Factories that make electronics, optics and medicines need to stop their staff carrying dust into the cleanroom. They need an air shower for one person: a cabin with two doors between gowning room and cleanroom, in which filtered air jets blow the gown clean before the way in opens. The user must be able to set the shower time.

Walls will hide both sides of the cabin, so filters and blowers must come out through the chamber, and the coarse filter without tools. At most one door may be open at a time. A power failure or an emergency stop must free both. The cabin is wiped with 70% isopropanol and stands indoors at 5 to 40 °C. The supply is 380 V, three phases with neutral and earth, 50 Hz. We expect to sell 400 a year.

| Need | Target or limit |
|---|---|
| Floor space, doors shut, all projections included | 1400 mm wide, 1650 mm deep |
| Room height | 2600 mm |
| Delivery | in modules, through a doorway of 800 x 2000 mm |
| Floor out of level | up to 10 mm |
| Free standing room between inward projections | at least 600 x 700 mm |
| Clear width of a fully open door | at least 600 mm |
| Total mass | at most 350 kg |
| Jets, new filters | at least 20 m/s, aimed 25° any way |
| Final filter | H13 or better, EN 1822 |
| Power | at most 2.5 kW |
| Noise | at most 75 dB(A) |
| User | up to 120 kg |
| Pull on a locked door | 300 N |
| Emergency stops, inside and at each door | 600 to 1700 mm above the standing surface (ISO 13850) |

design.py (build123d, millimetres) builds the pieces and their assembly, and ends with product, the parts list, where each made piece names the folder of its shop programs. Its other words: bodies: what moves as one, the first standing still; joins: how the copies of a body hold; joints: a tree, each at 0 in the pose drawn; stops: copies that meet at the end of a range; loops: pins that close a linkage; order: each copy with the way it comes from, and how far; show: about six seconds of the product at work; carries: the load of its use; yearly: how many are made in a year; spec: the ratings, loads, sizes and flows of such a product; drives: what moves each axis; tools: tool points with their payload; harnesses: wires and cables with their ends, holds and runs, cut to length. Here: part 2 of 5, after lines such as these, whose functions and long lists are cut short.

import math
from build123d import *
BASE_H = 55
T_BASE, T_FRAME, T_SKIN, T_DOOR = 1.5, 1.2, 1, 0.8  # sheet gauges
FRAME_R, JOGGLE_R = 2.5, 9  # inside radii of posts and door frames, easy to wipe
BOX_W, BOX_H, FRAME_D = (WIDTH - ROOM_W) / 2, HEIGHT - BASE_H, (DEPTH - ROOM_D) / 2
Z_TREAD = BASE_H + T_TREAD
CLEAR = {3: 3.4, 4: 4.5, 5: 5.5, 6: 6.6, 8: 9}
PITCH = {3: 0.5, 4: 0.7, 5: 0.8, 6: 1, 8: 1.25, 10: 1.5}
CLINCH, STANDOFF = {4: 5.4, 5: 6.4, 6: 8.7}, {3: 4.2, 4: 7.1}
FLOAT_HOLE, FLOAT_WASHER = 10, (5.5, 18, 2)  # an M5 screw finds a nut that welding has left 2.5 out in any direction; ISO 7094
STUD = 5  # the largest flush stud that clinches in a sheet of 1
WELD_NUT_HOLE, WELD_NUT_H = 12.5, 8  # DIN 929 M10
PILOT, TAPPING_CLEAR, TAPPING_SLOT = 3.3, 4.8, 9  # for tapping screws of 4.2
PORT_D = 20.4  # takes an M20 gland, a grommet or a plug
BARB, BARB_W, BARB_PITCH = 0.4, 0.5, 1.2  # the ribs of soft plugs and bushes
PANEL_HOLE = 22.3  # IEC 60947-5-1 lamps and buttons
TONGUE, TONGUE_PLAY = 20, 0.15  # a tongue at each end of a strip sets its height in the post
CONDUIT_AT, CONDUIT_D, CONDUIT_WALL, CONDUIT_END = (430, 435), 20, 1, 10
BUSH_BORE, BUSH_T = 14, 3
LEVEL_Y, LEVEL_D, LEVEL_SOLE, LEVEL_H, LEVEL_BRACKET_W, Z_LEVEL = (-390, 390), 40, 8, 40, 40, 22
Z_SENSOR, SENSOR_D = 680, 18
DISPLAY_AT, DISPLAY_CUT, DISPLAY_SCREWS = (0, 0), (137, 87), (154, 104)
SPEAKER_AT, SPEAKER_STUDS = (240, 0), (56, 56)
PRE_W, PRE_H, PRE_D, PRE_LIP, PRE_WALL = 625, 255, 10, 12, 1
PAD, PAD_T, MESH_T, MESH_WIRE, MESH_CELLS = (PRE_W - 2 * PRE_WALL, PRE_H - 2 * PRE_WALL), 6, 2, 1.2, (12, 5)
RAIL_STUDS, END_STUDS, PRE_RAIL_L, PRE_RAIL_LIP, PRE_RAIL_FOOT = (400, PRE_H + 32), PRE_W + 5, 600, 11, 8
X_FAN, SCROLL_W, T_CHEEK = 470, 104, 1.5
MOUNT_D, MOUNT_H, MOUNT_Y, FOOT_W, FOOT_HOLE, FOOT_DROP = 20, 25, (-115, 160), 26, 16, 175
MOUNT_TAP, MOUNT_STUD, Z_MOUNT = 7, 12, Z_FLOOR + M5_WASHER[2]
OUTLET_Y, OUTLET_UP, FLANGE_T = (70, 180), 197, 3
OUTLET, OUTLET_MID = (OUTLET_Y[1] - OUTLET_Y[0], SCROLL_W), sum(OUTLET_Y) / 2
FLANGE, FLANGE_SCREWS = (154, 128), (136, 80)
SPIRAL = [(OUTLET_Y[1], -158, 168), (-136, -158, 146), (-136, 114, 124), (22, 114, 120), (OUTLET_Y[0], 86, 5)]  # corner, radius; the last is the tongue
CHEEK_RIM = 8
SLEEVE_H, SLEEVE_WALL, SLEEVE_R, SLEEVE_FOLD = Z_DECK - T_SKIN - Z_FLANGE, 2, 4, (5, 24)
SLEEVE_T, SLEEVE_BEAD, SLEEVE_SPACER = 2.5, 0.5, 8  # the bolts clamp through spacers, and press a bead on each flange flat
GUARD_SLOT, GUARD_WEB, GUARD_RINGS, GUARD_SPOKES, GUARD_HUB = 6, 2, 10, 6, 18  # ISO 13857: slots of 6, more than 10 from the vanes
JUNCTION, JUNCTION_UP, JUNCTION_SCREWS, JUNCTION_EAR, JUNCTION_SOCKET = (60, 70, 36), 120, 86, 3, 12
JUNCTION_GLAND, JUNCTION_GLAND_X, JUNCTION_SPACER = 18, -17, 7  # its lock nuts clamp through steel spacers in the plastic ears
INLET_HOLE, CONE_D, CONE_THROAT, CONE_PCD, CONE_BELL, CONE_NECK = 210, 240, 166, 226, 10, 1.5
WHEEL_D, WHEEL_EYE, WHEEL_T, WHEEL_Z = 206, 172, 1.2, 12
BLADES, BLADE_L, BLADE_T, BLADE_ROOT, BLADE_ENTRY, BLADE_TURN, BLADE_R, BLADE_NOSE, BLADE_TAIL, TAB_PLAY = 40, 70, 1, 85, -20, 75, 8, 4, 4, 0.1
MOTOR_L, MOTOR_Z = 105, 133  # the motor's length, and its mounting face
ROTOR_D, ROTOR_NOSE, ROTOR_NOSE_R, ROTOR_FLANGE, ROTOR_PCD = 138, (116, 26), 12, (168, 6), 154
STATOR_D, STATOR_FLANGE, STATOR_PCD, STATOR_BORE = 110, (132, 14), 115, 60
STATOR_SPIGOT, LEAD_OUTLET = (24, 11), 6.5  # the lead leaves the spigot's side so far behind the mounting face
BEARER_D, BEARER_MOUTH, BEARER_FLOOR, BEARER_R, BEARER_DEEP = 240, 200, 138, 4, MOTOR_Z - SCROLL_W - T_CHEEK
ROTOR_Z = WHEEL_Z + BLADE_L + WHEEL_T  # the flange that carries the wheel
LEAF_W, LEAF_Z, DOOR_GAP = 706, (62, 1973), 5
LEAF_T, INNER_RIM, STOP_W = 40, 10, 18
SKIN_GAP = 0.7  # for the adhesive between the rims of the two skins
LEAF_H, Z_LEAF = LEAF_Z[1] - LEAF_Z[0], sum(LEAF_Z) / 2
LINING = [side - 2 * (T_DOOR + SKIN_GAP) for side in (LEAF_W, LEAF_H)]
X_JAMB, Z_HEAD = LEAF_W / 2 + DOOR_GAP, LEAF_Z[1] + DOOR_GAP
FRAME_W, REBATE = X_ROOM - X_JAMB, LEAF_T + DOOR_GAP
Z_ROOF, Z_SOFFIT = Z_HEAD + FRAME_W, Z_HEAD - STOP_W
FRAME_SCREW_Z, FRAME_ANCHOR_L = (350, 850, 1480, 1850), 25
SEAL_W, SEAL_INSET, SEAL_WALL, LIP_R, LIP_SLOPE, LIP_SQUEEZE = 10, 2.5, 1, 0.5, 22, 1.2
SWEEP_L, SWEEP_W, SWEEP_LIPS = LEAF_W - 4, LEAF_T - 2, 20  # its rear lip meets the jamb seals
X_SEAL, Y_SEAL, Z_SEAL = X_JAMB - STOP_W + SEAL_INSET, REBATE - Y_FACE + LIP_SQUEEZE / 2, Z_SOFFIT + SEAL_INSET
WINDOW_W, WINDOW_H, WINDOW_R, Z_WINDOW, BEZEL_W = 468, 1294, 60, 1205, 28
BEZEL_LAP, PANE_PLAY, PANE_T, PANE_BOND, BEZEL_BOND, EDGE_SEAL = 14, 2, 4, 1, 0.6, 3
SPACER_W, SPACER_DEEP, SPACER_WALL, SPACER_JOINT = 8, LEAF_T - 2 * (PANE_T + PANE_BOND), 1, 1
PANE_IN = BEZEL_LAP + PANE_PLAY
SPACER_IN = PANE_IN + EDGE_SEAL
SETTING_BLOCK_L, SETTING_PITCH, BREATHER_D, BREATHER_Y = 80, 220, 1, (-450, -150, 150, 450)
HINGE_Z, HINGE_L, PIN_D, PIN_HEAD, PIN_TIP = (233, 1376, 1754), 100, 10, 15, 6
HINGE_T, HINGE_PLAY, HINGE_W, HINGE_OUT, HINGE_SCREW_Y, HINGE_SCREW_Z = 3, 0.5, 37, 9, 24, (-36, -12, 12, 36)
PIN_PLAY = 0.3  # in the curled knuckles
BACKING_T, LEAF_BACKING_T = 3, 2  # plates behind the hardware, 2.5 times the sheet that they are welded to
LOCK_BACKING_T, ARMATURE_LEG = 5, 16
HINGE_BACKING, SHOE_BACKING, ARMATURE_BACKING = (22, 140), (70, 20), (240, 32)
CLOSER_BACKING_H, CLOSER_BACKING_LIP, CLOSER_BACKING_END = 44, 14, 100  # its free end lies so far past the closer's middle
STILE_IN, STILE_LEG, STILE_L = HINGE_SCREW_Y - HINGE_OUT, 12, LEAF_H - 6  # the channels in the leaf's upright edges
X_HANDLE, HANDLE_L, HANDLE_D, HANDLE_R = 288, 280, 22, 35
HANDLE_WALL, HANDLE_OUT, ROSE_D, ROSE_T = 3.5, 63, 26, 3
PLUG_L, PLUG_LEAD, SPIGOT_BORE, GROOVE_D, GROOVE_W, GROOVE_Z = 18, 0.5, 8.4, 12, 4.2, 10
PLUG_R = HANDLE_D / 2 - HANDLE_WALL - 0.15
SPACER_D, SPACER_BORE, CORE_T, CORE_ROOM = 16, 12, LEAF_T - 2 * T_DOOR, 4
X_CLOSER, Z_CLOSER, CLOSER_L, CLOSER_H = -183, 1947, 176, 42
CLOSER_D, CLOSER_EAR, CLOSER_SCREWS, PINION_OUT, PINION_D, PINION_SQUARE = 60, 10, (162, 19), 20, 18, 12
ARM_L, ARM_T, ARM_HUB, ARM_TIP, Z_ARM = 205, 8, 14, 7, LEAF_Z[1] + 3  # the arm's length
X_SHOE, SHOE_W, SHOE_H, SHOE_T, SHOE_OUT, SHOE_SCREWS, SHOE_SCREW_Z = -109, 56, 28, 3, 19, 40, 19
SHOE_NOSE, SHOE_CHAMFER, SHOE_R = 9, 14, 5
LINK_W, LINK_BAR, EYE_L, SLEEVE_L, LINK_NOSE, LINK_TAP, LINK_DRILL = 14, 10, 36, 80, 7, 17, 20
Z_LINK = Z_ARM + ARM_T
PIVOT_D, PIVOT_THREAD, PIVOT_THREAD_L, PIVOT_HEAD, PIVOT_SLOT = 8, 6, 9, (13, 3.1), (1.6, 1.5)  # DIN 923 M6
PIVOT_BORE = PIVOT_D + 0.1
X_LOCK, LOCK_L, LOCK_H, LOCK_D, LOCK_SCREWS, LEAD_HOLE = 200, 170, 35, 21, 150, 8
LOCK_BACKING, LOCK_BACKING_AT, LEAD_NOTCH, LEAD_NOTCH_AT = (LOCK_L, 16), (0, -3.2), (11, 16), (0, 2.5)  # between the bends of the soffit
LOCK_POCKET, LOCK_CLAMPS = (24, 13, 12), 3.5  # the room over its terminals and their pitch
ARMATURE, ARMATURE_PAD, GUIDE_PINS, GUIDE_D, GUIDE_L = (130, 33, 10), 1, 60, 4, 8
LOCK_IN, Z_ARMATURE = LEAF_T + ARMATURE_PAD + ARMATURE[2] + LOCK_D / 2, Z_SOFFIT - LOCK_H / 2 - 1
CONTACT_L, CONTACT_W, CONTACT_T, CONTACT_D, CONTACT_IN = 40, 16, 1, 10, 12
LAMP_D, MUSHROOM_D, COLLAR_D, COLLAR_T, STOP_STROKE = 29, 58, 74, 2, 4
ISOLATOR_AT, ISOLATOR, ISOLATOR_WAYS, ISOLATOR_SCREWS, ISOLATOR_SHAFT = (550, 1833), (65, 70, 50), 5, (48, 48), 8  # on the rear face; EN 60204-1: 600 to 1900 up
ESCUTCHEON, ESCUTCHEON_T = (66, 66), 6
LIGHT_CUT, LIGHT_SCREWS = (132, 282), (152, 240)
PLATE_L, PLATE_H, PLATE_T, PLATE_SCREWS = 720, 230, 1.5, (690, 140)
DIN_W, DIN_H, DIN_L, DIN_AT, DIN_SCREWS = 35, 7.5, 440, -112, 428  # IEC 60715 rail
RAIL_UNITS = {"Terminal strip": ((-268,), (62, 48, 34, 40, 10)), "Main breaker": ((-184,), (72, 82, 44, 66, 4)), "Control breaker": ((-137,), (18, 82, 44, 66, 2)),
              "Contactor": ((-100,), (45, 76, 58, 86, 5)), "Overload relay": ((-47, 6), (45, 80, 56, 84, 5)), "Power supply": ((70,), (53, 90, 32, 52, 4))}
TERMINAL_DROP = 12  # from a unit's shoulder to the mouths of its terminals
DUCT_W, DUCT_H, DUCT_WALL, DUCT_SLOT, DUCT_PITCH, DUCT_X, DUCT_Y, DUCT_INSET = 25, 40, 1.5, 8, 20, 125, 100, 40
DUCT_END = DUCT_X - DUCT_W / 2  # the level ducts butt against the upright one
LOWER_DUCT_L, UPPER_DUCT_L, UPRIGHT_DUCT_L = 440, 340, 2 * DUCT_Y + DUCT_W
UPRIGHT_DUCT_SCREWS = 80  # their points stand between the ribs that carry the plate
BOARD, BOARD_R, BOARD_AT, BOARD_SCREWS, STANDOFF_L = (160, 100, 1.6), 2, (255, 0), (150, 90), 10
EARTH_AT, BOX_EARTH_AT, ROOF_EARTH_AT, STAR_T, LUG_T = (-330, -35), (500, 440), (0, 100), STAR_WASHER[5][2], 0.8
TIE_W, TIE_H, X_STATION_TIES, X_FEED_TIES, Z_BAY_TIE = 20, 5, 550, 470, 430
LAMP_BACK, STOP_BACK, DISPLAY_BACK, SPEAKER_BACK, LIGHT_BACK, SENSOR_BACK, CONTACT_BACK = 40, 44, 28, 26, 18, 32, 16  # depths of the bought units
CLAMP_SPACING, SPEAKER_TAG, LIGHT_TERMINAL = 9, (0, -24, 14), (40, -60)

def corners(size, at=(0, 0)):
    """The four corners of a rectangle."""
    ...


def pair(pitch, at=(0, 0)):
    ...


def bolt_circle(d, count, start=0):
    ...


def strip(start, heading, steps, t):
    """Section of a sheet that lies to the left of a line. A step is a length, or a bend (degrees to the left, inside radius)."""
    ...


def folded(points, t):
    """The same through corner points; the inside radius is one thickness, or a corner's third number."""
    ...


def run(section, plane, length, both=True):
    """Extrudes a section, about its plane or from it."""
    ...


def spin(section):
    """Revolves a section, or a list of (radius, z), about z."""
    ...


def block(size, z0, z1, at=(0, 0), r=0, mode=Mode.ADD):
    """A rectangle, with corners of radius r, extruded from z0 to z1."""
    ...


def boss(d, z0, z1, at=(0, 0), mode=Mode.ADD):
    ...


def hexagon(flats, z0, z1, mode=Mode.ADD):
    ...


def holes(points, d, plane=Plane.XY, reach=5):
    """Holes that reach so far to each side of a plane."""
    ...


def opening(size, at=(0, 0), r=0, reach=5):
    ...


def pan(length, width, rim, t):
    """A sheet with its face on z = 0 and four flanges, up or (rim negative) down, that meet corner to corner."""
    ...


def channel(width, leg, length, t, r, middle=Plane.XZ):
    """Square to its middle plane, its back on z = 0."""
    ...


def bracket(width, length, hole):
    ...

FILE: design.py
def make_prefilter_pad():
    with BuildPart() as part:
        block(PAD, 0, PAD_T)
    return part.part


def make_prefilter_mesh():
    """Two layers of wire, welded where they cross, carry the pad against the suction."""
    with BuildPart() as part:
        for k, (z, turn) in enumerate(((MESH_WIRE / 2, (90, 0, 0)), (MESH_T - MESH_WIRE / 2, (0, 90, 0)))):
            along = [(PAD[k] - PRE_LIP) * (wire / MESH_CELLS[k] - 0.5) for wire in range(MESH_CELLS[k] + 1)]
            with Locations(*[(0, at, z) if k else (at, 0, z) for at in along]):
                Cylinder(MESH_WIRE / 2, PAD[1 - k], rotation=turn)
    return part.part


def make_prefilter_rail():
    """Holds a prefilter of 625 x 255 x 10 behind the grille."""
    web = (PRE_H - RAIL_STUDS[1]) / 2
    with BuildPart() as part:
        run(folded([(web - PRE_RAIL_LIP, PRE_D), (web, PRE_D), (web, 0), (PRE_RAIL_FOOT, 0)], T_SKIN), Plane.YZ, PRE_RAIL_L)
        holes(pair(RAIL_STUDS[0]), CLEAR[4])
    return part.part


# ---------------------------------------------------------------- blower

def cheek(out):
    """Side of the scroll, its inner face on z = 0, with a foot folded outward (out is 1 or -1)."""
    left, right, crown = SPIRAL[2][0] - CHEEK_RIM, OUTLET_Y[1] + CHEEK_RIM, SPIRAL[2][1] + CHEEK_RIM
    neck, knee = OUTLET_Y[0] - CHEEK_RIM, 10 - FOOT_DROP
    with BuildSketch() as outline:
        Polygon((left, knee), (right, knee), (right, OUTLET_UP), (neck, OUTLET_UP), (neck, crown), (left, crown), align=None)
        fillet(outline.vertices().sort_by_distance((left, crown))[0], SPIRAL[2][2] + CHEEK_RIM)
        fillet(outline.vertices().sort_by_distance((neck, crown))[0], CHEEK_RIM)
    extrude(outline.sketch, amount=out * T_CHEEK)
    run(folded([(-FOOT_DROP, out * FOOT_W), (-FOOT_DROP, 0), (knee, 0)][::out], T_CHEEK), Plane.YZ.offset(left), right - left, both=False)
    holes([(y, out * FOOT_HOLE) for y in MOUNT_Y], CLEAR[STUD], Plane.XZ.offset(FOOT_DROP))


def make_inlet_cheek():
    with BuildPart() as part:
        cheek(-1)
        holes([(0, 0)], INLET_HOLE)
        holes(bolt_circle(CONE_PCD, 3), CLINCH[4])
    return part.part


def make_back_cheek():
    with BuildPart() as part:
        cheek(1)
        holes([(0, 0)], INLET_HOLE)
    return part.part


STATOR_BOLTS = bolt_circle(STATOR_PCD, 4, 45)


def bearer_section():
    return folded([(STATOR_BORE / 2, BEARER_DEEP), (BEARER_FLOOR / 2, BEARER_DEEP, BEARER_R), (BEARER_MOUTH / 2, 0, BEARER_R), (BEARER_D / 2, 0)], T_CHEEK)


def make_motor_bearer():
    """A dish that sets the motor back out of the wheel's eye. Its cone leads the overhung weight out to the scroll's wall."""
    with BuildPart() as part:
        spin(bearer_section())
        holes(STATOR_BOLTS, CLEAR[6], Plane.XY.offset(BEARER_DEEP))
    return part.part


def make_scroll():
    with BuildPart() as part:
        run(folded([(OUTLET_Y[1], OUTLET_UP), *SPIRAL, (OUTLET_Y[0], OUTLET_UP)], T_SKIN), Plane.XY, SCROLL_W, both=False)
        holes(pair(JUNCTION_SCREWS, (JUNCTION_UP, SCROLL_W / 2)), 4, Plane.YZ.offset(OUTLET_Y[1]))
    return part.part


def make_outlet_flange():
    with BuildPart() as part:
        block(FLANGE, 0, FLANGE_T, r=4)
        opening(OUTLET, r=2)
        holes(corners(FLANGE_SCREWS), CLINCH[5])
    return part.part


def cone_section():
    return strip((CONE_D / 2, 0), 180, [(CONE_D - CONE_THROAT) / 2 - CONE_BELL - T_SKIN, (-90, CONE_BELL), CONE_NECK], T_SKIN)


def make_inlet_cone():
    with BuildPart() as part:
        spin(cone_section())
        holes(bolt_circle(CONE_PCD, 3), CLEAR[4])
    return part.part


def make_inlet_guard():
    with BuildPart() as part:
        boss(CONE_D, 0, T_CHEEK)
        holes(bolt_circle(CONE_PCD, 3), CLEAR[4])
        with BuildSketch():
            for ring in reversed(range(GUARD_RINGS)):
                inner = GUARD_HUB + ring * (GUARD_SLOT + GUARD_WEB)
                Circle(inner + GUARD_SLOT)
                Circle(inner, mode=Mode.SUBTRACT)
            with PolarLocations(CONE_D / 4, GUARD_SPOKES):
                Rectangle(CONE_D / 2, 2 * GUARD_WEB, mode=Mode.SUBTRACT)
        extrude(amount=T_CHEEK, mode=Mode.SUBTRACT)
    return part.part


def tab_section():
    return strip(Vector(BLADE_NOSE, 0).rotate(Axis.Z, BLADE_ENTRY), BLADE_ENTRY, [(BLADE_TURN, BLADE_R), BLADE_TAIL], BLADE_T)


def make_wheel_vane():
    """Forward curved, with a tab at each end that takes in the curve and the tail."""
    with BuildPart() as part:
        run(strip((0, 0), BLADE_ENTRY, [BLADE_NOSE, (BLADE_TURN, BLADE_R), BLADE_TAIL], BLADE_T), Plane.XY, BLADE_L, both=False)
        run(tab_section(), Plane.XY.offset(BLADE_L / 2), BLADE_L + 2 * WHEEL_T)
    return part.part


def wheel_disc(bore):
    boss(WHEEL_D, 0, WHEEL_T)
    holes([(0, 0)], bore)
    with BuildSketch(mode=Mode.PRIVATE) as slot:
        add(tab_section())
        offset(amount=TAB_PLAY, kind=Kind.INTERSECTION)
    with BuildSketch() as slots:
        with PolarLocations(BLADE_ROOT, BLADES):
            add(slot.sketch)
    extrude(slots.sketch, amount=WHEEL_T, mode=Mode.SUBTRACT)


def make_wheel_ring():
    with BuildPart() as part:
        wheel_disc(WHEEL_EYE)
    return part.part


def make_wheel_plate():
    with BuildPart() as part:
        wheel_disc(ROTOR_D + 0.2)
        holes(bolt_circle(ROTOR_PCD, 4), CLEAR[5])
    return part.part


def make_motor_stator():
    with BuildPart() as part:
        boss(STATOR_D, MOTOR_Z - MOTOR_L + ROTOR_NOSE[1], MOTOR_Z)
        boss(STATOR_FLANGE[0], MOTOR_Z - STATOR_FLANGE[1], MOTOR_Z)
        boss(STATOR_BORE - 0.4, MOTOR_Z, MOTOR_Z + T_CHEEK)  # pilot
        boss(STATOR_SPIGOT[0], MOTOR_Z, MOTOR_Z + STATOR_SPIGOT[1])
        holes(STATOR_BOLTS, 6, Plane.XY.offset(MOTOR_Z), 12)
    return part.part


def make_motor_rotor():
    """Its nose covers the end windings and the front bearing."""
    nose = MOTOR_Z - MOTOR_L
    with BuildPart() as part:
        boss(ROTOR_NOSE[0], nose, ROTOR_Z)
        fillet(part.edges().sort_by(Axis.Z)[0], ROTOR_NOSE_R)
        boss(ROTOR_D, nose + ROTOR_NOSE[1], MOTOR_Z - STATOR_FLANGE[1] - 0.2)
        boss(ROTOR_FLANGE[0], ROTOR_Z, ROTOR_Z + ROTOR_FLANGE[1])
        boss(STATOR_D + 0.1, nose + ROTOR_NOSE[1] - 0.2, MOTOR_Z, mode=Mode.SUBTRACT)
        holes(bolt_circle(ROTOR_PCD, 4), 5, Plane.XY.offset(ROTOR_Z), 8)
    return part.part


def make_terminal_box():
    """The motor's lead enters by the gland below; the feed is plugged to the lid."""
    width, height, depth = JUNCTION
    with BuildPart() as part:
        block((width, height), 0, depth, r=5)
        block((width + 2, height + 2), depth - 6, depth, r=6)
        block((16, JUNCTION_SCREWS + 14), 0, JUNCTION_EAR, r=4)
        boss(16, depth, depth + JUNCTION_SOCKET)
        with Locations(Plane.XZ.offset(height / 2)), Locations((JUNCTION_GLAND_X, depth / 2)):
            Cylinder(7.5, 2 * JUNCTION_GLAND)
        holes([(0, y) for y, _ in pair(JUNCTION_SCREWS)], JUNCTION_SPACER)
    return part.part


def sleeve_body(wall):
    """The sleeve's passage, with one fold round its middle, grown by a wall."""
    out, high = SLEEVE_FOLD
    levels = [(SLEEVE_H / 2, 0), (high / 2 + wall / 2, 0), (high / 8 + wall / 2, out)]
    with BuildPart(mode=Mode.PRIVATE) as body:
        for z, more in [(-z, more) for z, more in levels] + levels[::-1]:
            with BuildSketch(Plane.XY.offset(SLEEVE_H / 2 + z)):
                RectangleRounded(*(side + 2 * (wall + more) for side in OUTLET), SLEEVE_R + wall + more)
        loft(ruled=True)
    return body.part


def sleeve_beads(mode=Mode.ADD):
    with BuildSketch(Plane.XY.offset(-SLEEVE_BEAD), Plane.XY.offset(SLEEVE_H)) as rings:
        for out, kind in ((2 * SLEEVE_WALL, Mode.ADD), (SLEEVE_WALL, Mode.SUBTRACT)):
            RectangleRounded(*(side + 2 * out for side in OUTLET), SLEEVE_R + out, mode=kind)
    extrude(rings.sketch, amount=SLEEVE_BEAD, mode=mode)


def make_outlet_sleeve():
    """Rubber; the fold lets the blower move on its mounts."""
    with BuildPart() as part:
        add(sleeve_body(SLEEVE_WALL))
        for z in (0, SLEEVE_H - SLEEVE_T):
            block(FLANGE, z, z + SLEEVE_T, r=4)
        add(sleeve_body(0), mode=Mode.SUBTRACT)
        sleeve_beads()
        holes(corners(FLANGE_SCREWS), SLEEVE_SPACER, reach=SLEEVE_H)
    return part.part


def make_sleeve_bar():
    """Two of them go round the sleeve and press on one of its flanges."""
    room = SLEEVE_WALL + 0.5
    with BuildPart() as part:
        block(FLANGE, 0, FLANGE_T, r=4)
        opening([side + 2 * room for side in OUTLET], r=SLEEVE_R + room)
        holes(corners(FLANGE_SCREWS), CLEAR[5])
        split(bisect_by=Plane.XZ.offset(0.5))
    return part.part


def make_rubber_mount():
    with BuildPart() as part:
        boss(MOUNT_D, 0, MOUNT_H)
        boss(STUD, MOUNT_H, MOUNT_H + MOUNT_STUD)
        chamfer(part.edges().sort_by(Axis.Z)[-1], 0.5)
        holes([(0, 0)], STUD, reach=MOUNT_TAP)
    return part.part


# ---------------------------------------------------------------- door frame

def frame_section():
    """Rebated section, from the corner where its face meets the side box."""
    stop = FRAME_W + STOP_W
    return folded([(0, FRAME_D), (-stop, FRAME_D, FRAME_R), (-stop, REBATE, FRAME_R), (-FRAME_W, REBATE, FRAME_R), (-FRAME_W, 0, FRAME_R), (0, 0)], T_FRAME)


MORTISE = (HINGE_W - HINGE_OUT + 0.3, HINGE_L + 0.6)  # deep, high


def make_lock_jamb():
    with BuildPart() as part:
        run(frame_section(), Plane.XY, Z_ROOF - BASE_H, both=False)
        holes([(CONTACT_IN, Z_LEAF - BASE_H)], CONTACT_D + 0.2, Plane.YZ.offset(-FRAME_W))
    return part.part


def make_hinge_jamb():
    with BuildPart() as part:
        run(frame_section(), Plane.XY, Z_ROOF - BASE_H, both=False)
        with Locations(*[(-FRAME_W, 0, z - BASE_H) for z in HINGE_Z]):
            Box(2 * (FRAME_R + T_FRAME), 2 * MORTISE[0], MORTISE[1], mode=Mode.SUBTRACT)
        mirror(about=Plane.YZ, mode=Mode.REPLACE)
    return part.part


def make_frame_head():
    with BuildPart() as part:
        run(frame_section(), Plane.ZY, 2 * X_JAMB)
        for at in pair(2 * X_JAMB, (0, REBATE - FRAME_R + FRAME_D / 2)):  # coped round the jambs' stops
            opening((2 * STOP_W, FRAME_D), at, reach=FRAME_D)
        holes(pair(SHOE_SCREWS, (X_SHOE, Z_LINK - SHOE_T + SHOE_SCREW_Z - Z_ROOF)), CLEAR[5], Plane.XZ)
        soffit = Plane((X_LOCK, LOCK_IN, Z_SOFFIT - Z_ROOF))
        holes(pair(LOCK_SCREWS), CLEAR[4], soffit)
        holes([(0, 0)], LEAD_HOLE, soffit)
    return part.part


def make_frame_anchor():
    with BuildPart() as part:
        bracket(FRAME_D - 2 * T_FRAME, FRAME_ANCHOR_L, CLINCH[5])
    return part.part


def backing(size, points, d, at=(0, 0), t=BACKING_T):
    block(size, 0, t, at, r=2)
    holes(points, d)


HINGE_SCREWS = [(0, z) for z in HINGE_SCREW_Z]


def make_hinge_backing():
    with BuildPart() as part:
        backing(HINGE_BACKING, HINGE_SCREWS, CLINCH[4])
    return part.part


def make_shoe_backing():
    with BuildPart() as part:
        backing(SHOE_BACKING, pair(SHOE_SCREWS), CLINCH[5])
    return part.part


def make_lock_backing():
    """Too thick to weld to the head, so it is bonded in after coating; the lock's screws clamp it."""
    with BuildPart() as part:
        backing(LOCK_BACKING, pair(LOCK_SCREWS), 4, LOCK_BACKING_AT, LOCK_BACKING_T)
        opening(LEAD_NOTCH, LEAD_NOTCH_AT, r=3)
    return part.part


def make_closer_backing():
    """A Z rail from skin to skin, its web welded into the hinge stile: the closer's torque and the buffer's thrust bend neither skin."""
    half, deep, stile = CLOSER_BACKING_H / 2, CORE_T - LEAF_BACKING_T, LEAF_W / 2 - T_DOOR + X_CLOSER
    with BuildPart() as part:
        run(folded([(-half - CLOSER_BACKING_LIP, deep), (-half, deep), (-half, 0), (half, 0)], LEAF_BACKING_T),
            Plane.YZ.offset(-CLOSER_BACKING_END), CLOSER_BACKING_END + stile - STILE_LEG, both=False)
        with Locations((stile - T_FRAME, -half, STILE_IN - T_DOOR)):
            Box(STILE_LEG, LEAF_BACKING_T, TONGUE - LEAF_BACKING_T, align=(Align.MAX, Align.MIN, Align.CENTER))
        holes(corners(CLOSER_SCREWS), CLINCH[5])
    return part.part


def make_armature_backing():
    """A channel that spreads the magnet's pull along the top of the inner skin."""
    length, width = ARMATURE_BACKING
    with BuildPart() as part:
        channel(width, ARMATURE_LEG, length, LEAF_BACKING_T, LEAF_BACKING_T)
        holes([(0, 0)], CLINCH[6])
        holes([(0, y) for y, _ in pair(GUIDE_PINS)], GUIDE_D + 1)
    return part.part


def lip_section(gap):
    """A foot with a lip folded back over it, at its free height. It bends with about 2 N a metre, so that the closer can shut the door."""
    slope = math.radians(LIP_SLOPE)
    rise = gap + LIP_SQUEEZE - (LIP_R + SEAL_WALL) * (1 + math.cos(slope))
    return strip((0, 0), 0, [SEAL_W - LIP_R - SEAL_WALL, (180 - LIP_SLOPE, LIP_R), rise / math.sin(slope)], SEAL_WALL)


def seal_section():
    return lip_section(DOOR_GAP)


JAMB_SEAL_L, HEAD_SEAL_L = Z_SEAL - BASE_H, 2 * (X_SEAL + SEAL_W)


def make_jamb_seal():
    with BuildPart() as part:
        run(seal_section(), Plane.XY, JAMB_SEAL_L)
    return part.part


def make_head_seal():
    with BuildPart() as part:
        run(seal_section(), Plane.XY, HEAD_SEAL_L)
    return part.part


# ---------------------------------------------------------------- door leaf

def on_leaf(*points):
    """Points of the elevation, measured from the middle of the leaf."""
    return [(x, z - Z_LEAF) for x, z in points]


def window(inset):
    """Size of the window's outline so far inside the surround's edge."""
    return WINDOW_W - 2 * inset, WINDOW_H - 2 * inset


HANDLE_FEET = [(X_HANDLE, Z_LEAF + side * HANDLE_L / 2) for side in (-1, 1)]
CLOSER_HOLES = corners(CLOSER_SCREWS, (X_CLOSER, Z_CLOSER))


def window_opening():
    opening(window(BEZEL_LAP), (0, Z_WINDOW - Z_LEAF), WINDOW_R - BEZEL_LAP, LEAF_T)


def make_door_outer_skin():
    with BuildPart() as part:
        pan(LEAF_W, LEAF_H, -LEAF_T, T_DOOR)
        window_opening()
        holes(on_leaf(*HANDLE_FEET), CLEAR[8])
        holes(on_leaf(*CLOSER_HOLES), CLEAR[5])
        holes([(0, -CONTACT_IN)], CONTACT_D + 0.2, Plane.YZ.offset(LEAF_W / 2))
        for z in HINGE_Z:
            opening((4 * T_DOOR, MORTISE[1]), (-LEAF_W / 2, z - Z_LEAF), reach=MORTISE[0])
    return part.part


def make_door_inner_skin():
    with BuildPart() as part:
        pan(*LINING, INNER_RIM, T_DOOR)
        window_opening()
        holes(on_leaf(*HANDLE_FEET), CLEAR[8])
        holes(on_leaf((X_LOCK, Z_ARMATURE)), CLEAR[6])
        holes(on_leaf(*pair(GUIDE_PINS, (X_LOCK, Z_ARMATURE))), GUIDE_D + 1)
    return part.part


def make_rim_adhesive():
    """Fills the gap between the rims of the two skins."""
    with BuildPart() as part:
        block([side + 2 * SKIN_GAP for side in LINING], 0, INNER_RIM)
        opening(LINING, reach=INNER_RIM)
    return part.part


STILE_NUTS = on_leaf(*((0, hinge + z) for hinge in HINGE_Z for z in HINGE_SCREW_Z))


def make_door_stile():
    """One piece for both edges: it takes the hinges' nuts on one side and passes the contact's magnet on the other."""
    with BuildPart() as part:
        channel(2 * (STILE_IN - T_DOOR), STILE_LEG, STILE_L, T_FRAME, FRAME_R)
        holes(STILE_NUTS, CLINCH[4])
        holes([(STILE_IN - CONTACT_IN, 0)], CONTACT_D + 0.6)
    return part.part


def make_door_core():
    rail = LEAF_W + 2 * (X_CLOSER + CLOSER_BACKING_END), CLOSER_BACKING_H + 2 * CLOSER_BACKING_LIP
    with BuildPart() as part:
        block((LEAF_W - 2 * (STILE_LEG + 2), STILE_L), 0, CORE_T)
        window_opening()
        holes(on_leaf(*HANDLE_FEET), SPACER_D + 0.2, reach=LEAF_T)
        for (width, height), x, z in ((rail, -LEAF_W / 2, Z_CLOSER), (ARMATURE_BACKING, X_LOCK, Z_ARMATURE)):  # notches from the top edge
            opening((width + 2 * CORE_ROOM, height + 2 * (CORE_ROOM + LEAF_Z[1] - z)), (x, LEAF_H / 2), reach=LEAF_T)
        opening((2 * (CONTACT_BACK + CORE_ROOM), CONTACT_D + CORE_ROOM), (LEAF_W / 2, 0), reach=LEAF_T)
    return part.part


def make_pane():
    with BuildPart() as part:
        block(window(PANE_IN), 0, PANE_T, r=WINDOW_R - PANE_IN)
    return part.part


def window_band(outer, inner, z0, z1, mode=Mode.ADD):
    """A band round the window, between two insets."""
    with BuildSketch(Plane.XY.offset(z0)) as band:
        RectangleRounded(*window(outer), WINDOW_R - outer)
        RectangleRounded(*window(inner), WINDOW_R - inner, mode=Mode.SUBTRACT)
    extrude(band.sketch, amount=z1 - z0, mode=mode)


def make_window_bezel():
    with BuildPart() as part:
        window_band(0, BEZEL_W, 0, T_DOOR)
    return part.part


def make_bezel_bed():
    """Bonds and seals a bezel to skin and pane, and covers the gap between them."""
    with BuildPart() as part:
        window_band(0, BEZEL_W, 0, BEZEL_BOND)
    return part.part


X_BREATHERS = window(SPACER_IN + SPACER_W)[0] / 2


def spacer_joint(mode):
    block((SPACER_JOINT, SPACER_W), 0, SPACER_DEEP, (0, -window(SPACER_IN + SPACER_W / 2)[1] / 2), mode=mode)


def make_window_spacer():
    """A hollow bar, bent to a frame; its ends meet at the bottom. It holds the desiccant, and breathes into the cavity."""
    # 130 g of molecular sieve 3A, in beads of 1.6 to 2, are poured in before the joint is plugged; they are not drawn
    with BuildPart() as part:
        for skin, mode in ((0, Mode.ADD), (SPACER_WALL, Mode.SUBTRACT)):
            window_band(SPACER_IN + skin, SPACER_IN + SPACER_W - skin, skin, SPACER_DEEP - skin, mode)
        spacer_joint(Mode.SUBTRACT)
        holes([(y, SPACER_DEEP / 2) for y in BREATHER_Y], BREATHER_D, Plane.YZ.offset(X_BREATHERS), 2 * SPACER_WALL)
    return part.part


def make_edge_sealant():
    """Bonds both panes to the spacer, covers its back from pane to pane, and plugs its joint."""
    with BuildPart() as part:
        window_band(PANE_IN, SPACER_IN + SPACER_W, -PANE_BOND, SPACER_DEEP + PANE_BOND)
        window_band(SPACER_IN, BEZEL_W, 0, SPACER_DEEP, Mode.SUBTRACT)
        spacer_joint(Mode.ADD)
    return part.part


def make_setting_block():
    """Lies across the edges of both skins, and carries both panes."""
    with BuildPart() as part:
        block((SETTING_BLOCK_L, LEAF_T), 0, PANE_PLAY)
    return part.part


def sweep_section():
    """Two lips that ride up on the threshold, their folds first."""
    with BuildSketch() as section:
        Rectangle(SWEEP_W - SEAL_W, SEAL_WALL, align=(Align.MAX, Align.MIN))
        with Locations((0, 0), (-SWEEP_LIPS, 0)):
            add(lip_section(LEAF_Z[0] - Z_TREAD))
        mirror(about=Plane.XZ, mode=Mode.REPLACE)
    return section.face()


def make_door_sweep():
    with BuildPart() as part:
        run(sweep_section(), Plane.YZ, SWEEP_L)
    return part.part


def make_hinge_leaf():
    """Swaged leaf with one curled knuckle; turned over, it is the frame's leaf."""
    bore, flat, back = (PIN_D + PIN_PLAY) / 2, HINGE_T, HINGE_PLAY + 2 * HINGE_T
    span = math.hypot(bore + 2 * HINGE_T, flat)  # from the pin to the middle of the swage's bend
    root = math.sqrt(span ** 2 - back ** 2)
    swage = math.degrees(math.acos(back / span) - math.asin(flat / span))
    with BuildPart() as part:
        run(strip((HINGE_PLAY, HINGE_W), -90, [HINGE_W - root, (swage, HINGE_T), flat, (-270, bore)], HINGE_T), Plane.XY, HINGE_L)
        block((2 * root, 2 * root), -HINGE_L / 2, HINGE_PLAY, mode=Mode.SUBTRACT)
        with Locations(Plane.ZY.offset(-HINGE_PLAY)), Locations(*[(z, HINGE_SCREW_Y) for z in HINGE_SCREW_Z]):
            CounterSinkHole(2.5, 4.5, HINGE_T, 90)
    return part.part


PIN_PROFILE = [(0, -HINGE_L - PIN_TIP), (PIN_D / 2 - 2, -HINGE_L - PIN_TIP), (PIN_D / 2, -HINGE_L - PIN_TIP / 2), (PIN_D / 2, 0),
               (PIN_HEAD / 2, 0), (PIN_HEAD / 2, 2), (PIN_D / 2 - 1, PIN_TIP), (0, PIN_TIP)]


def make_hinge_pin():
    with BuildPart() as part:
        spin(PIN_PROFILE)
    return part.part


def handle_tube():
    with BuildLine(Plane.YZ) as path:
        FilletPolyline((-HANDLE_L / 2, ROSE_T), (-HANDLE_L / 2, HANDLE_OUT), (HANDLE_L / 2, HANDLE_OUT), (HANDLE_L / 2, ROSE_T), radius=HANDLE_R)
    with BuildSketch(Plane((0, -HANDLE_L / 2, ROSE_T))) as ring:
        Circle(HANDLE_D / 2)
        Circle(HANDLE_D / 2 - HANDLE_WALL, mode=Mode.SUBTRACT)
    sweep(ring.sketch, path.line)


def make_outer_handle():
    with BuildPart() as part:
        handle_tube()
    return part.part


def make_inner_handle():
    with BuildPart() as part:
        handle_tube()
        holes(pair(HANDLE_L, (0, GROOVE_Z)), 4, Plane.YZ.offset(HANDLE_D / 2))
    return part.part


def handle_foot(bore):
    """A rose, and a spigot that enters the handle's tube."""
    spin([(bore / 2, 0), (ROSE_D / 2, 0), (ROSE_D / 2, ROSE_T - PLUG_LEAD), (ROSE_D / 2 - PLUG_LEAD, ROSE_T),
          (PLUG_R, ROSE_T), (PLUG_R, PLUG_L - PLUG_LEAD), (PLUG_R - PLUG_LEAD, PLUG_L), (bore / 2, PLUG_L)])


def make_handle_plug():
    with BuildPart() as part:
        handle_foot(8)
    return part.part


def make_handle_spigot():
    with BuildPart() as part:
        handle_foot(SPIGOT_BORE)
        with BuildSketch(Plane.XY.offset(GROOVE_Z)):  # groove for the set screw
            Circle(ROSE_D / 2)
            Circle(GROOVE_D / 2, mode=Mode.SUBTRACT)
        extrude(amount=GROOVE_W / 2, both=True, mode=Mode.SUBTRACT)
    return part.part


def make_handle_spacer():
    return make_washer(SPACER_BORE, SPACER_D, CORE_T)


# ---------------------------------------------------------------- closer, lock, contact

def make_closer_body():
    """Die-cast case on z = 0: ears, pinion housing and spring barrel, with two speed valves in its end."""
    case, barrel = CLOSER_L - 28, CLOSER_D - CLOSER_H / 2
    with BuildPart() as part:
        with BuildSketch(Plane.YZ):
            Rectangle(CLOSER_H - 8, barrel, align=(Align.CENTER, Align.MIN))
            with Locations((0, barrel)):
                Circle(CLOSER_H / 2)
        extrude(amount=case / 2, both=True)
        block((CLOSER_L, CLOSER_H), 0, CLOSER_EAR, r=4)
        with Locations(Plane.YZ), Locations((0, barrel)):
            Cylinder(CLOSER_H / 2 - 5, case + 4)  # end plugs
        with Locations(Plane.YZ.offset(-case / 2)), Locations(*pair(16, (0, CLOSER_EAR + 9))):
            Cylinder(3, 3)
        with Locations(Plane.XZ), Locations((0, PINION_OUT)):
            Cylinder(PINION_D / 2 + 5, CLOSER_H + 2)
        holes([(0, PINION_OUT)], PINION_D + 0.1, Plane.XZ, CLOSER_H)
        holes(corners(CLOSER_SCREWS), CLEAR[5], reach=CLOSER_EAR)
    return part.part


def make_closer_pinion():
    top = Z_CLOSER + CLOSER_H / 2 + 1.1 - Z_ARM
    bottom = top - CLOSER_H - 2.2
    with BuildPart() as part:
        boss(PINION_D, bottom, top)
        boss(PINION_D + 4, top, 0)
        boss(PINION_D + 4, bottom - 2, bottom)
        block([PINION_SQUARE - 0.03] * 2, 0, ARM_T - 0.3, r=0.6)
        holes([(0, 0)], 6, reach=12)
    return part.part


def make_closer_arm(square=PINION_SQUARE):
    """Its broached square is clamped down on the pinion's collar."""
    with BuildPart() as part:
        with BuildSketch():
            Polygon((0, -ARM_HUB), (ARM_L, -ARM_TIP), (ARM_L, ARM_TIP), (0, ARM_HUB), align=None)
            Circle(ARM_HUB)
            with Locations((ARM_L, 0)):
                Circle(ARM_TIP)
        extrude(amount=ARM_T)
        opening((square, square), r=0.5, reach=ARM_T)
        holes([(ARM_L, 0)], PIVOT_THREAD, reach=ARM_T)
    return part.part


def link_end(length):
    """Flat bar with the pivot across one end and the rod's thread in the other."""
    with BuildPart() as part:
        block((length, LINK_W), 0, LINK_BAR, (length / 2 - LINK_NOSE, 0))
        Hole(PIVOT_BORE / 2)
        for d, depth in ((6, LINK_TAP), (6 - PITCH[6], LINK_DRILL)):
            holes([(0, LINK_BAR / 2)], d, Plane.YZ.offset(length - LINK_NOSE), depth)
    return part.part


def make_link_eye():
    return link_end(EYE_L)


def make_link_sleeve():
    return link_end(SLEEVE_L)

def make_closer_shoe():
    with BuildPart() as part:
        run(folded([(-SHOE_OUT - SHOE_NOSE, 0), (0, 0), (0, SHOE_H)], SHOE_T), Plane.YZ, SHOE_W)
        chamfer(part.edges().filter_by(Axis.Z).group_by(Axis.Y)[0], SHOE_CHAMFER)
        fillet(part.edges().filter_by(Axis.Y).group_by(Axis.Z)[-1], SHOE_R)
        holes([(0, -SHOE_OUT)], PIVOT_THREAD)
        holes(pair(SHOE_SCREWS, (0, SHOE_SCREW_Z)), CLEAR[5], Plane.XZ)
    return part.part


def make_door_lock():
    with BuildPart() as part:
        block((LOCK_L, LOCK_D), -LOCK_H, 0, r=1)
        holes(pair(LOCK_SCREWS), CLEAR[4], reach=LOCK_H)
        opening(LOCK_POCKET[:2], r=2, reach=LOCK_POCKET[2])
        holes(pair(LOCK_CLAMPS), 2.5, Plane.XY.offset(-LOCK_POCKET[2]))
        with Locations(*[(0, -LOCK_D / 2, -LOCK_H / 2 + z) for z in (-8, 8)]):  # the potted coil between the three poles
            Box(ARMATURE[0], 1, 5, mode=Mode.SUBTRACT)
    return part.part


def make_armature():
    """It rocks on its rubber washer to lie flat on the magnet; two loose-fitting pins keep it from turning."""
    with BuildPart() as part:
        block(ARMATURE[:2], 0, ARMATURE[2], r=2)
        for at in pair(GUIDE_PINS):
            boss(GUIDE_D, -GUIDE_L, 0, at)
        with Locations((0, 0, ARMATURE[2])):
            CounterSinkHole(CLEAR[6] / 2, 1.12 * 6, ARMATURE[2], 90)
    return part.part


def make_contact():
    """Flush case of the reed contact, and of its magnet."""
    with BuildPart() as part:
        block((CONTACT_W, CONTACT_L), 0, CONTACT_T, r=2)
        boss(CONTACT_D, -CONTACT_BACK, 0)
    return part.part


# ---------------------------------------------------------------- electrics

RAIL_SCREWS = pair(DIN_SCREWS, (DIN_AT, 0))
DUCTS = {"Lower": (LOWER_DUCT_L, Pos(DUCT_END - LOWER_DUCT_L / 2, -DUCT_Y)), "Upper": (UPPER_DUCT_L, Pos(DUCT_END - UPPER_DUCT_L / 2, DUCT_Y)),
         "Upright": (UPRIGHT_DUCT_L, Pos(DUCT_X, 0) * Rot(0, 0, 90))}
DUCT_SCREWS = {"Lower": LOWER_DUCT_L - 2 * DUCT_INSET, "Upper": UPPER_DUCT_L - 2 * DUCT_INSET, "Upright": UPRIGHT_DUCT_SCREWS}
DUCT_HOLES = [tuple((place * Pos(*at)).position)[:2] for name, (_, place) in DUCTS.items() for at in pair(DUCT_SCREWS[name])]
BOARD_HOLES = corners(BOARD_SCREWS) + [(0, y) for y, _ in pair(BOARD_SCREWS[1])]

# The board's sockets, pin by pin. SAFE is the 24 V that has passed all three stop switches; COIL, LOCK1 and LOCK2 are switched from it.
SOCKETS = {
    "J1": ("VIN", "GND", "COIL", "GND", "+24V", "RUN"),
    "J2": ("LOCK1", "GND", "+24V", "DOOR1", "+24V", "RED1", "+24V", "GREEN1", "+24V", "STOP1"),
    "J3": ("LOCK2", "GND", "+24V", "DOOR2", "+24V", "RED2", "+24V", "GREEN2", "STOP1", "STOP2", "+24V", "LIGHT"),
    "J4": ("+24V", "GND", "BUS_A", "BUS_B", "SPK_P", "SPK_N"),
    "J5": ("+24V", "GND", "BEAM", "STOP2", "SAFE"),
}


def make_mounting_plate():
    with BuildPart() as part:
        block((PLATE_L, PLATE_H), -PLATE_T, 0, r=4)
        holes(corners(PLATE_SCREWS), FLOAT_HOLE)
        holes(RAIL_SCREWS + DUCT_HOLES, PILOT)
        holes(BOARD_HOLES, STANDOFF[3], Plane((*BOARD_AT, 0)))
        holes([EARTH_AT], 5)
    return part.part


def make_control_board():
    with BuildPart() as part:
        block(BOARD[:2], 0, BOARD[2], r=BOARD_R)
        holes(BOARD_HOLES, 3.2)
    return part.part


def make_din_rail():
    with BuildPart() as part:
        run(folded([(-DIN_W / 2, DIN_H - 1), (-13.5, DIN_H - 1, 0.8), (-13.5, 0, 0.8), (13.5, 0, 0.8), (13.5, DIN_H - 1, 0.8), (DIN_W / 2, DIN_H - 1)], 1), Plane.YZ, DIN_L)
        holes(pair(DIN_SCREWS), TAPPING_CLEAR)
    return part.part


def terminal_row(width, poles):
    return [(k - (poles - 1) / 2) * width / poles for k in range(poles)]


def make_rail_unit(name, toggle=False):
    """A unit that clips over the rail's lips, with a row of terminals above and below."""
    width, height, shoulder, depth, poles = RAIL_UNITS[name][1]
    ways = terminal_row(width, poles)
    with BuildPart() as part:
        block((width, height), -2.5, shoulder)
        block((width, min(45, height - 24)), shoulder, depth)
        if toggle:
            block((width - 4, 8), depth, depth + 8, (0, 6), r=1)
        block((width, DIN_W), -1, 0, mode=Mode.SUBTRACT)
        block((width, DIN_W - 1.2), -2.5, -1, mode=Mode.SUBTRACT)
        holes([(x, side * (height / 2 - 6)) for x in ways for side in (-1, 1)], 4.5, Plane.XY.offset(shoulder), 3)
        for side in (-1, 1):
            holes([(x, shoulder - TERMINAL_DROP) for x in ways], 4, Plane.XZ.offset(side * height / 2), 6)
    return part.part


def make_wire_duct(name, notched=False):
    """notched: one wall is broken out at both ends, where other ducts meet it."""
    length = DUCTS[name][0]
    with BuildPart() as part:
        block((length, DUCT_W), 0, DUCT_H)
        block((length, DUCT_W - 2 * DUCT_WALL), DUCT_WALL, DUCT_H, mode=Mode.SUBTRACT)
        with Locations((0, 0, DUCT_H)), GridLocations(DUCT_PITCH, 0, (length - DUCT_W * notched) // DUCT_PITCH - 1, 1):
            Box(DUCT_SLOT, DUCT_W, 2 * (DUCT_H - DUCT_SLOT), mode=Mode.SUBTRACT)
        for at in pair(length - DUCT_W, (0, DUCT_W / 2)) * notched:
            block((DUCT_W, DUCT_W), DUCT_WALL, DUCT_H, at, mode=Mode.SUBTRACT)
        holes(pair(DUCT_SCREWS[name]), TAPPING_CLEAR)
    return part.part


def make_duct_lid(length):
    """Flush with the duct's walls."""
    with BuildPart() as part:
        block((length, DUCT_W), 0, DUCT_WALL)
        block((length, DUCT_W - 2 * DUCT_WALL), -3, 0)
        block((length, DUCT_W - 4 * DUCT_WALL), -3, 0, mode=Mode.SUBTRACT)
    return part.part


def make_isolator():
    """Behind the post, its face on z = 0. The supply lands on its upper, shrouded terminals."""
    width, height, depth = ISOLATOR
    ways = terminal_row(width, ISOLATOR_WAYS)
    with BuildPart() as part:
        block((width, height), 0, depth, r=2)
        holes([(0, 0)], ISOLATOR_SHAFT + 0.2, reach=20)
        holes(corners(ISOLATOR_SCREWS), 4, reach=10)
        holes([(x, side * (height / 2 - 6)) for x in ways for side in (-1, 1)], 6, Plane.XY.offset(depth), 3)
        for side in (-1, 1):
            holes([(x, depth - TERMINAL_DROP) for x in ways], 5, Plane.XZ.offset(side * height / 2), 6)
    return part.part


def make_isolator_escutcheon():
    with BuildPart() as part:
        block(ESCUTCHEON, 0, ESCUTCHEON_T, r=5)
        Hole(ISOLATOR_SHAFT / 2 + 0.1)
        holes(corners(ISOLATOR_SCREWS), CLEAR[4], reach=ESCUTCHEON_T)
    return part.part


def make_isolator_knob():
    """Upright when on; turned off, it takes a padlock."""
    with BuildPart() as part:
        boss(44, ESCUTCHEON_T + 0.2, ESCUTCHEON_T + 10)
        block((14, 56), ESCUTCHEON_T + 4, ESCUTCHEON_T + 28, r=5)
        boss(ISOLATOR_SHAFT, -18, ESCUTCHEON_T + 1)
        holes([(19, ESCUTCHEON_T + 19)], 8, Plane.YZ, 10)
    return part.part


def make_touch_panel():
    with BuildPart() as part:
        block([side + 16 for side in DISPLAY_SCREWS], 0, 5, r=6)
        block([side - 1 for side in DISPLAY_CUT], -DISPLAY_BACK, 0, r=3)
        block((17, 12), -DISPLAY_BACK, 7 - DISPLAY_BACK, mode=Mode.SUBTRACT)  # socket
        block((90, 40), 4.5, 5, (0, 16), 2, Mode.SUBTRACT)  # display
        with Locations((0, -26, 5)), GridLocations(22, 0, 5, 1):  # keys
            Cylinder(7, 1)
        holes(corners(DISPLAY_SCREWS), CLEAR[4])
    return part.part


def make_speaker():
    with BuildPart() as part:
        block([side + 12 for side in SPEAKER_STUDS], 0, 2, r=6)
        spin([(0, 2), (29, 2), (18, 14), (18, SPEAKER_BACK), (0, SPEAKER_BACK)])
        block((2 * CLAMP_SPACING, 4), 2, SPEAKER_TAG[2], SPEAKER_TAG[:2])  # tag strip
        Cone(26, 8, 10, align=(Align.CENTER, Align.CENTER, Align.MIN), mode=Mode.SUBTRACT)
        holes(corners(SPEAKER_STUDS), CLEAR[4])
    return part.part


def make_ceiling_light():
    with BuildPart() as part:
        block([side + 38 for side in LIGHT_CUT], 0, 5, r=8)
        block([side - 2 for side in LIGHT_CUT], -LIGHT_BACK, 8, r=4)
        holes(pair(CLAMP_SPACING, LIGHT_TERMINAL), 3, Plane.XY.offset(-LIGHT_BACK))
        holes(corners(LIGHT_SCREWS), CLEAR[4])
    return part.part


def make_signal_lamp():
    with BuildPart() as part:
        boss(LAMP_D, 0, 12)
        fillet(part.edges().sort_by(Axis.Z)[-1], 5)
        boss(22, -16, 0)
        boss(20, -LAMP_BACK, -16)
        holes(pair(CLAMP_SPACING), 3, Plane.XY.offset(-LAMP_BACK))
    return part.part


def make_stop_switch():
    with BuildPart() as part:
        boss(30, 0, 12)
        boss(22, -16, 0)
        boss(21, -STOP_BACK, -16)
        holes(pair(CLAMP_SPACING), 3, Plane.XY.offset(-STOP_BACK))
        boss(14.1, 2, 12, mode=Mode.SUBTRACT)
    return part.part


def make_stop_button():
    skirt = 12 + STOP_STROKE
    with BuildPart() as part:
        boss(MUSHROOM_D, skirt, skirt + 14)
        fillet(part.edges().sort_by(Axis.Z)[-1], 8)
        boss(14, 2 + STOP_STROKE, skirt)
    return part.part


def make_stop_collar():
    r = COLLAR_D / 2
    with BuildPart() as part:
        spin([(PANEL_HOLE / 2, 0), (r - 2, 0), (r, 18), (r - COLLAR_T, 18), (r - 2 - COLLAR_T, COLLAR_T), (PANEL_HOLE / 2, COLLAR_T)])
    return part.part


def make_beam_sensor():
    with BuildPart() as part:
        boss(SENSOR_D + 6, 0, 4)
        chamfer(part.edges().sort_by(Axis.Z)[-1], 1.5)
        boss(SENSOR_D, -SENSOR_BACK, 0)
    return part.part


def make_reflector():
    with BuildPart() as part:
        block((60, 40), 0, 6, r=4)
    return part.part


def make_gland(d, flats, high, bore):
    with BuildPart() as part:
        boss(flats * 1.11, 5.5, high)
        chamfer(part.edges().sort_by(Axis.Z)[-1], 2.3)
        hexagon(flats, 0, 3.5)
        boss(d, -8, 5.5)
        Hole(bore / 2)
    return part.part


def make_grommet(d, bore, t=T_SKIN):
    with BuildPart() as part:
        boss(d, 0, t)
        boss(d + 4, t, t + 2)
        boss(d + 1.2, -1.5, 0)
        Hole(bore / 2)
    return part.part


def barbed_shank(d, length):
    boss(d, -length, 0)
    with Locations(*[(0, 0, -BARB_PITCH * (k + 0.5)) for k in range(int(length // BARB_PITCH))]):
        Cylinder(d / 2 + BARB, BARB_W)


def make_blanking_plug(d=PORT_D, length=6):
    with BuildPart() as part:
        boss(d + 4, 0, 1)
        barbed_shank(d, length)
        boss(d - 3, -length, 0, mode=Mode.SUBTRACT)
    return part.part


def make_conduit_bush():
    with BuildPart() as part:
        boss(CONDUIT_D + 2, 0, BUSH_T)
        barbed_shank(CONDUIT_D - 2 * CONDUIT_WALL, 8)
        Hole(BUSH_BORE / 2)
        fillet(part.edges().group_by(Axis.Z)[-1], 1.5)
    return part.part


def make_tie_mount():
    """The bundle lies on the bridge, along x."""
    with BuildPart() as part:
        block((TIE_W, TIE_W), 0, 1.5, r=2)
        block((TIE_W / 2, TIE_W / 2), 0, TIE_H, r=1)
        block((5, TIE_W), 1.5, TIE_H - 1.5, mode=Mode.SUBTRACT)
    return part.part


# ---------------------------------------------------------------- standard fasteners

FLATS = {4: 7, 5: 8, 6: 10}


def shank(d, length):
    lead = min(0.12 * d, 0.6)
    spin([(0, -length), (d / 2 - lead, -length), (d / 2, lead - length), (d / 2, 0), (0, 0)])


def make_cap_screw(d, length):
    head, key = {4: (7, 3), 5: (8.5, 4), 8: (13, 6)}[d]
    with BuildPart() as part:
        shank(d, length)
        boss(head, 0, d)
        hexagon(key, 0.45 * d, d, Mode.SUBTRACT)
    return part.part


def make_button_screw(d, length):
    head, key = {4: (7.6, 2.5), 5: (9.5, 3), 6: (10.5, 4)}[d]
    with BuildPart() as part:
        boss(head, 0, 0.55 * d)
        fillet(part.edges().sort_by(Axis.Z)[-1], 0.46 * d)
        shank(d, length)
        hexagon(key, 0.2 * d, d, Mode.SUBTRACT)
    return part.part


def make_sunk_screw(d, length):
    with BuildPart() as part:
        shank(d, length)
        spin([(0, -0.62 * d), (d / 2, -0.62 * d), (1.12 * d, 0), (0, 0)])
        hexagon({4: 2.5, 6: 4}[d], -0.45 * d, 0, Mode.SUBTRACT)
    return part.part


def make_pan_screw(d, length, head, high, point=False):
    with BuildPart() as part:
        boss(head, 0, high)
        fillet(part.edges().sort_by(Axis.Z)[-1], high / 2)
        for size in ((d, 0.8), (0.8, d)):
            block(size, high / 2, high, mode=Mode.SUBTRACT)
        if point:
            spin([(0, -length), (0.4, -length), (d / 2, 0.8 * d - length), (d / 2, 0), (0, 0)])
        else:
            shank(d, length)
    return part.part


def make_shoulder_screw():
    shoulder = LINK_BAR + 0.15
    top = shoulder + PIVOT_HEAD[1]
    with BuildPart() as part:
        shank(PIVOT_THREAD, PIVOT_THREAD_L)
        boss(PIVOT_D, 0, shoulder)
        boss(PIVOT_HEAD[0], shoulder, top)
        block((PIVOT_HEAD[0], PIVOT_SLOT[0]), top - PIVOT_SLOT[1], top, mode=Mode.SUBTRACT)
    return part.part


def make_hex_bolt(d, length):
    with BuildPart() as part:
        shank(d, length)
        hexagon(FLATS[d], 0, {5: 3.5, 6: 4}[d])
    return part.part


def make_nut(d, high, flats=None):
    with BuildPart() as part:
        hexagon(flats or FLATS[d], 0, high)
        Hole(d / 2)
    return part.part


def make_lock_nut(d):
    """With a nylon insert."""
    body, high = {4: (3.2, 5), 5: (4.7, 6.2), 6: (5.2, 7)}[d]
    with BuildPart() as part:
        hexagon(FLATS[d], 0, body)
        boss(FLATS[d] - 0.4, body, high)
        chamfer(part.edges().sort_by(Axis.Z)[-1], 0.5)
        Hole(d / 2)
    return part.part


def make_wing_nut():
    with BuildPart() as part:
        with BuildSketch(Plane.XZ):
            Polygon((3, 1.8), (3.7, 1.8), (7.8, 5.2), (10, 9.2), (6.8, 10.4), (3, 5.2), align=None)
            mirror(about=Plane.YZ)
        extrude(amount=0.8, both=True)
        spin([(2, 0), (4, 0), (3.2, 5.2), (2, 5.2)])
    return part.part


def make_knurled_nut():
    with BuildPart() as part:
        boss(10, 0, 6.5)
        boss(20, 6.5, 11.5)
        Hole(STUD / 2)
    return part.part


def make_thumb_screw():
    with BuildPart() as part:
        shank(4, 10)
        boss(8, 0, 6)
        boss(16, 6, 9.5)
    return part.part


def make_clinch_nut(d):
    body, high = {4: (7.9, 2), 5: (8.7, 2), 6: (11, 4)}[d]
    with BuildPart() as part:
        boss(body, 0, high)
        boss(CLINCH[d], -0.9, 0)
        Hole(d / 2)
    return part.part


def make_weld_nut():
    with BuildPart() as part:
        hexagon(17, 0, WELD_NUT_H)
        boss(WELD_NUT_HOLE - 0.1, -1, 0)
        Hole(10 / 2)
    return part.part


def make_levelling_foot():
    """A key turns it from above."""
    with BuildPart() as part:
        spin([(0, 0), (LEVEL_D / 2, 0), (LEVEL_D / 2, LEVEL_SOLE / 2), (8, LEVEL_SOLE), (0, LEVEL_SOLE)])
        boss(10, 0, LEVEL_H)
        chamfer(part.edges().sort_by(Axis.Z)[-1], 0.8)
        hexagon(5, LEVEL_H - 6, LEVEL_H, Mode.SUBTRACT)
    return part.part


def make_stud(d, length):
    with BuildPart() as part:
        boss(d, 0, length)
        chamfer(part.edges().sort_by(Axis.Z)[-1], 0.5)
    return part.part


def make_rod(d, length, key=0):
    with BuildPart() as part:
        shank(d, length)
        if key:
            hexagon(key, -1.5, 0, Mode.SUBTRACT)
    return part.part


def make_washer(bore, d, high):
    with BuildPart() as part:
        boss(d, 0, high)
        Hole(bore / 2)
    return part.part
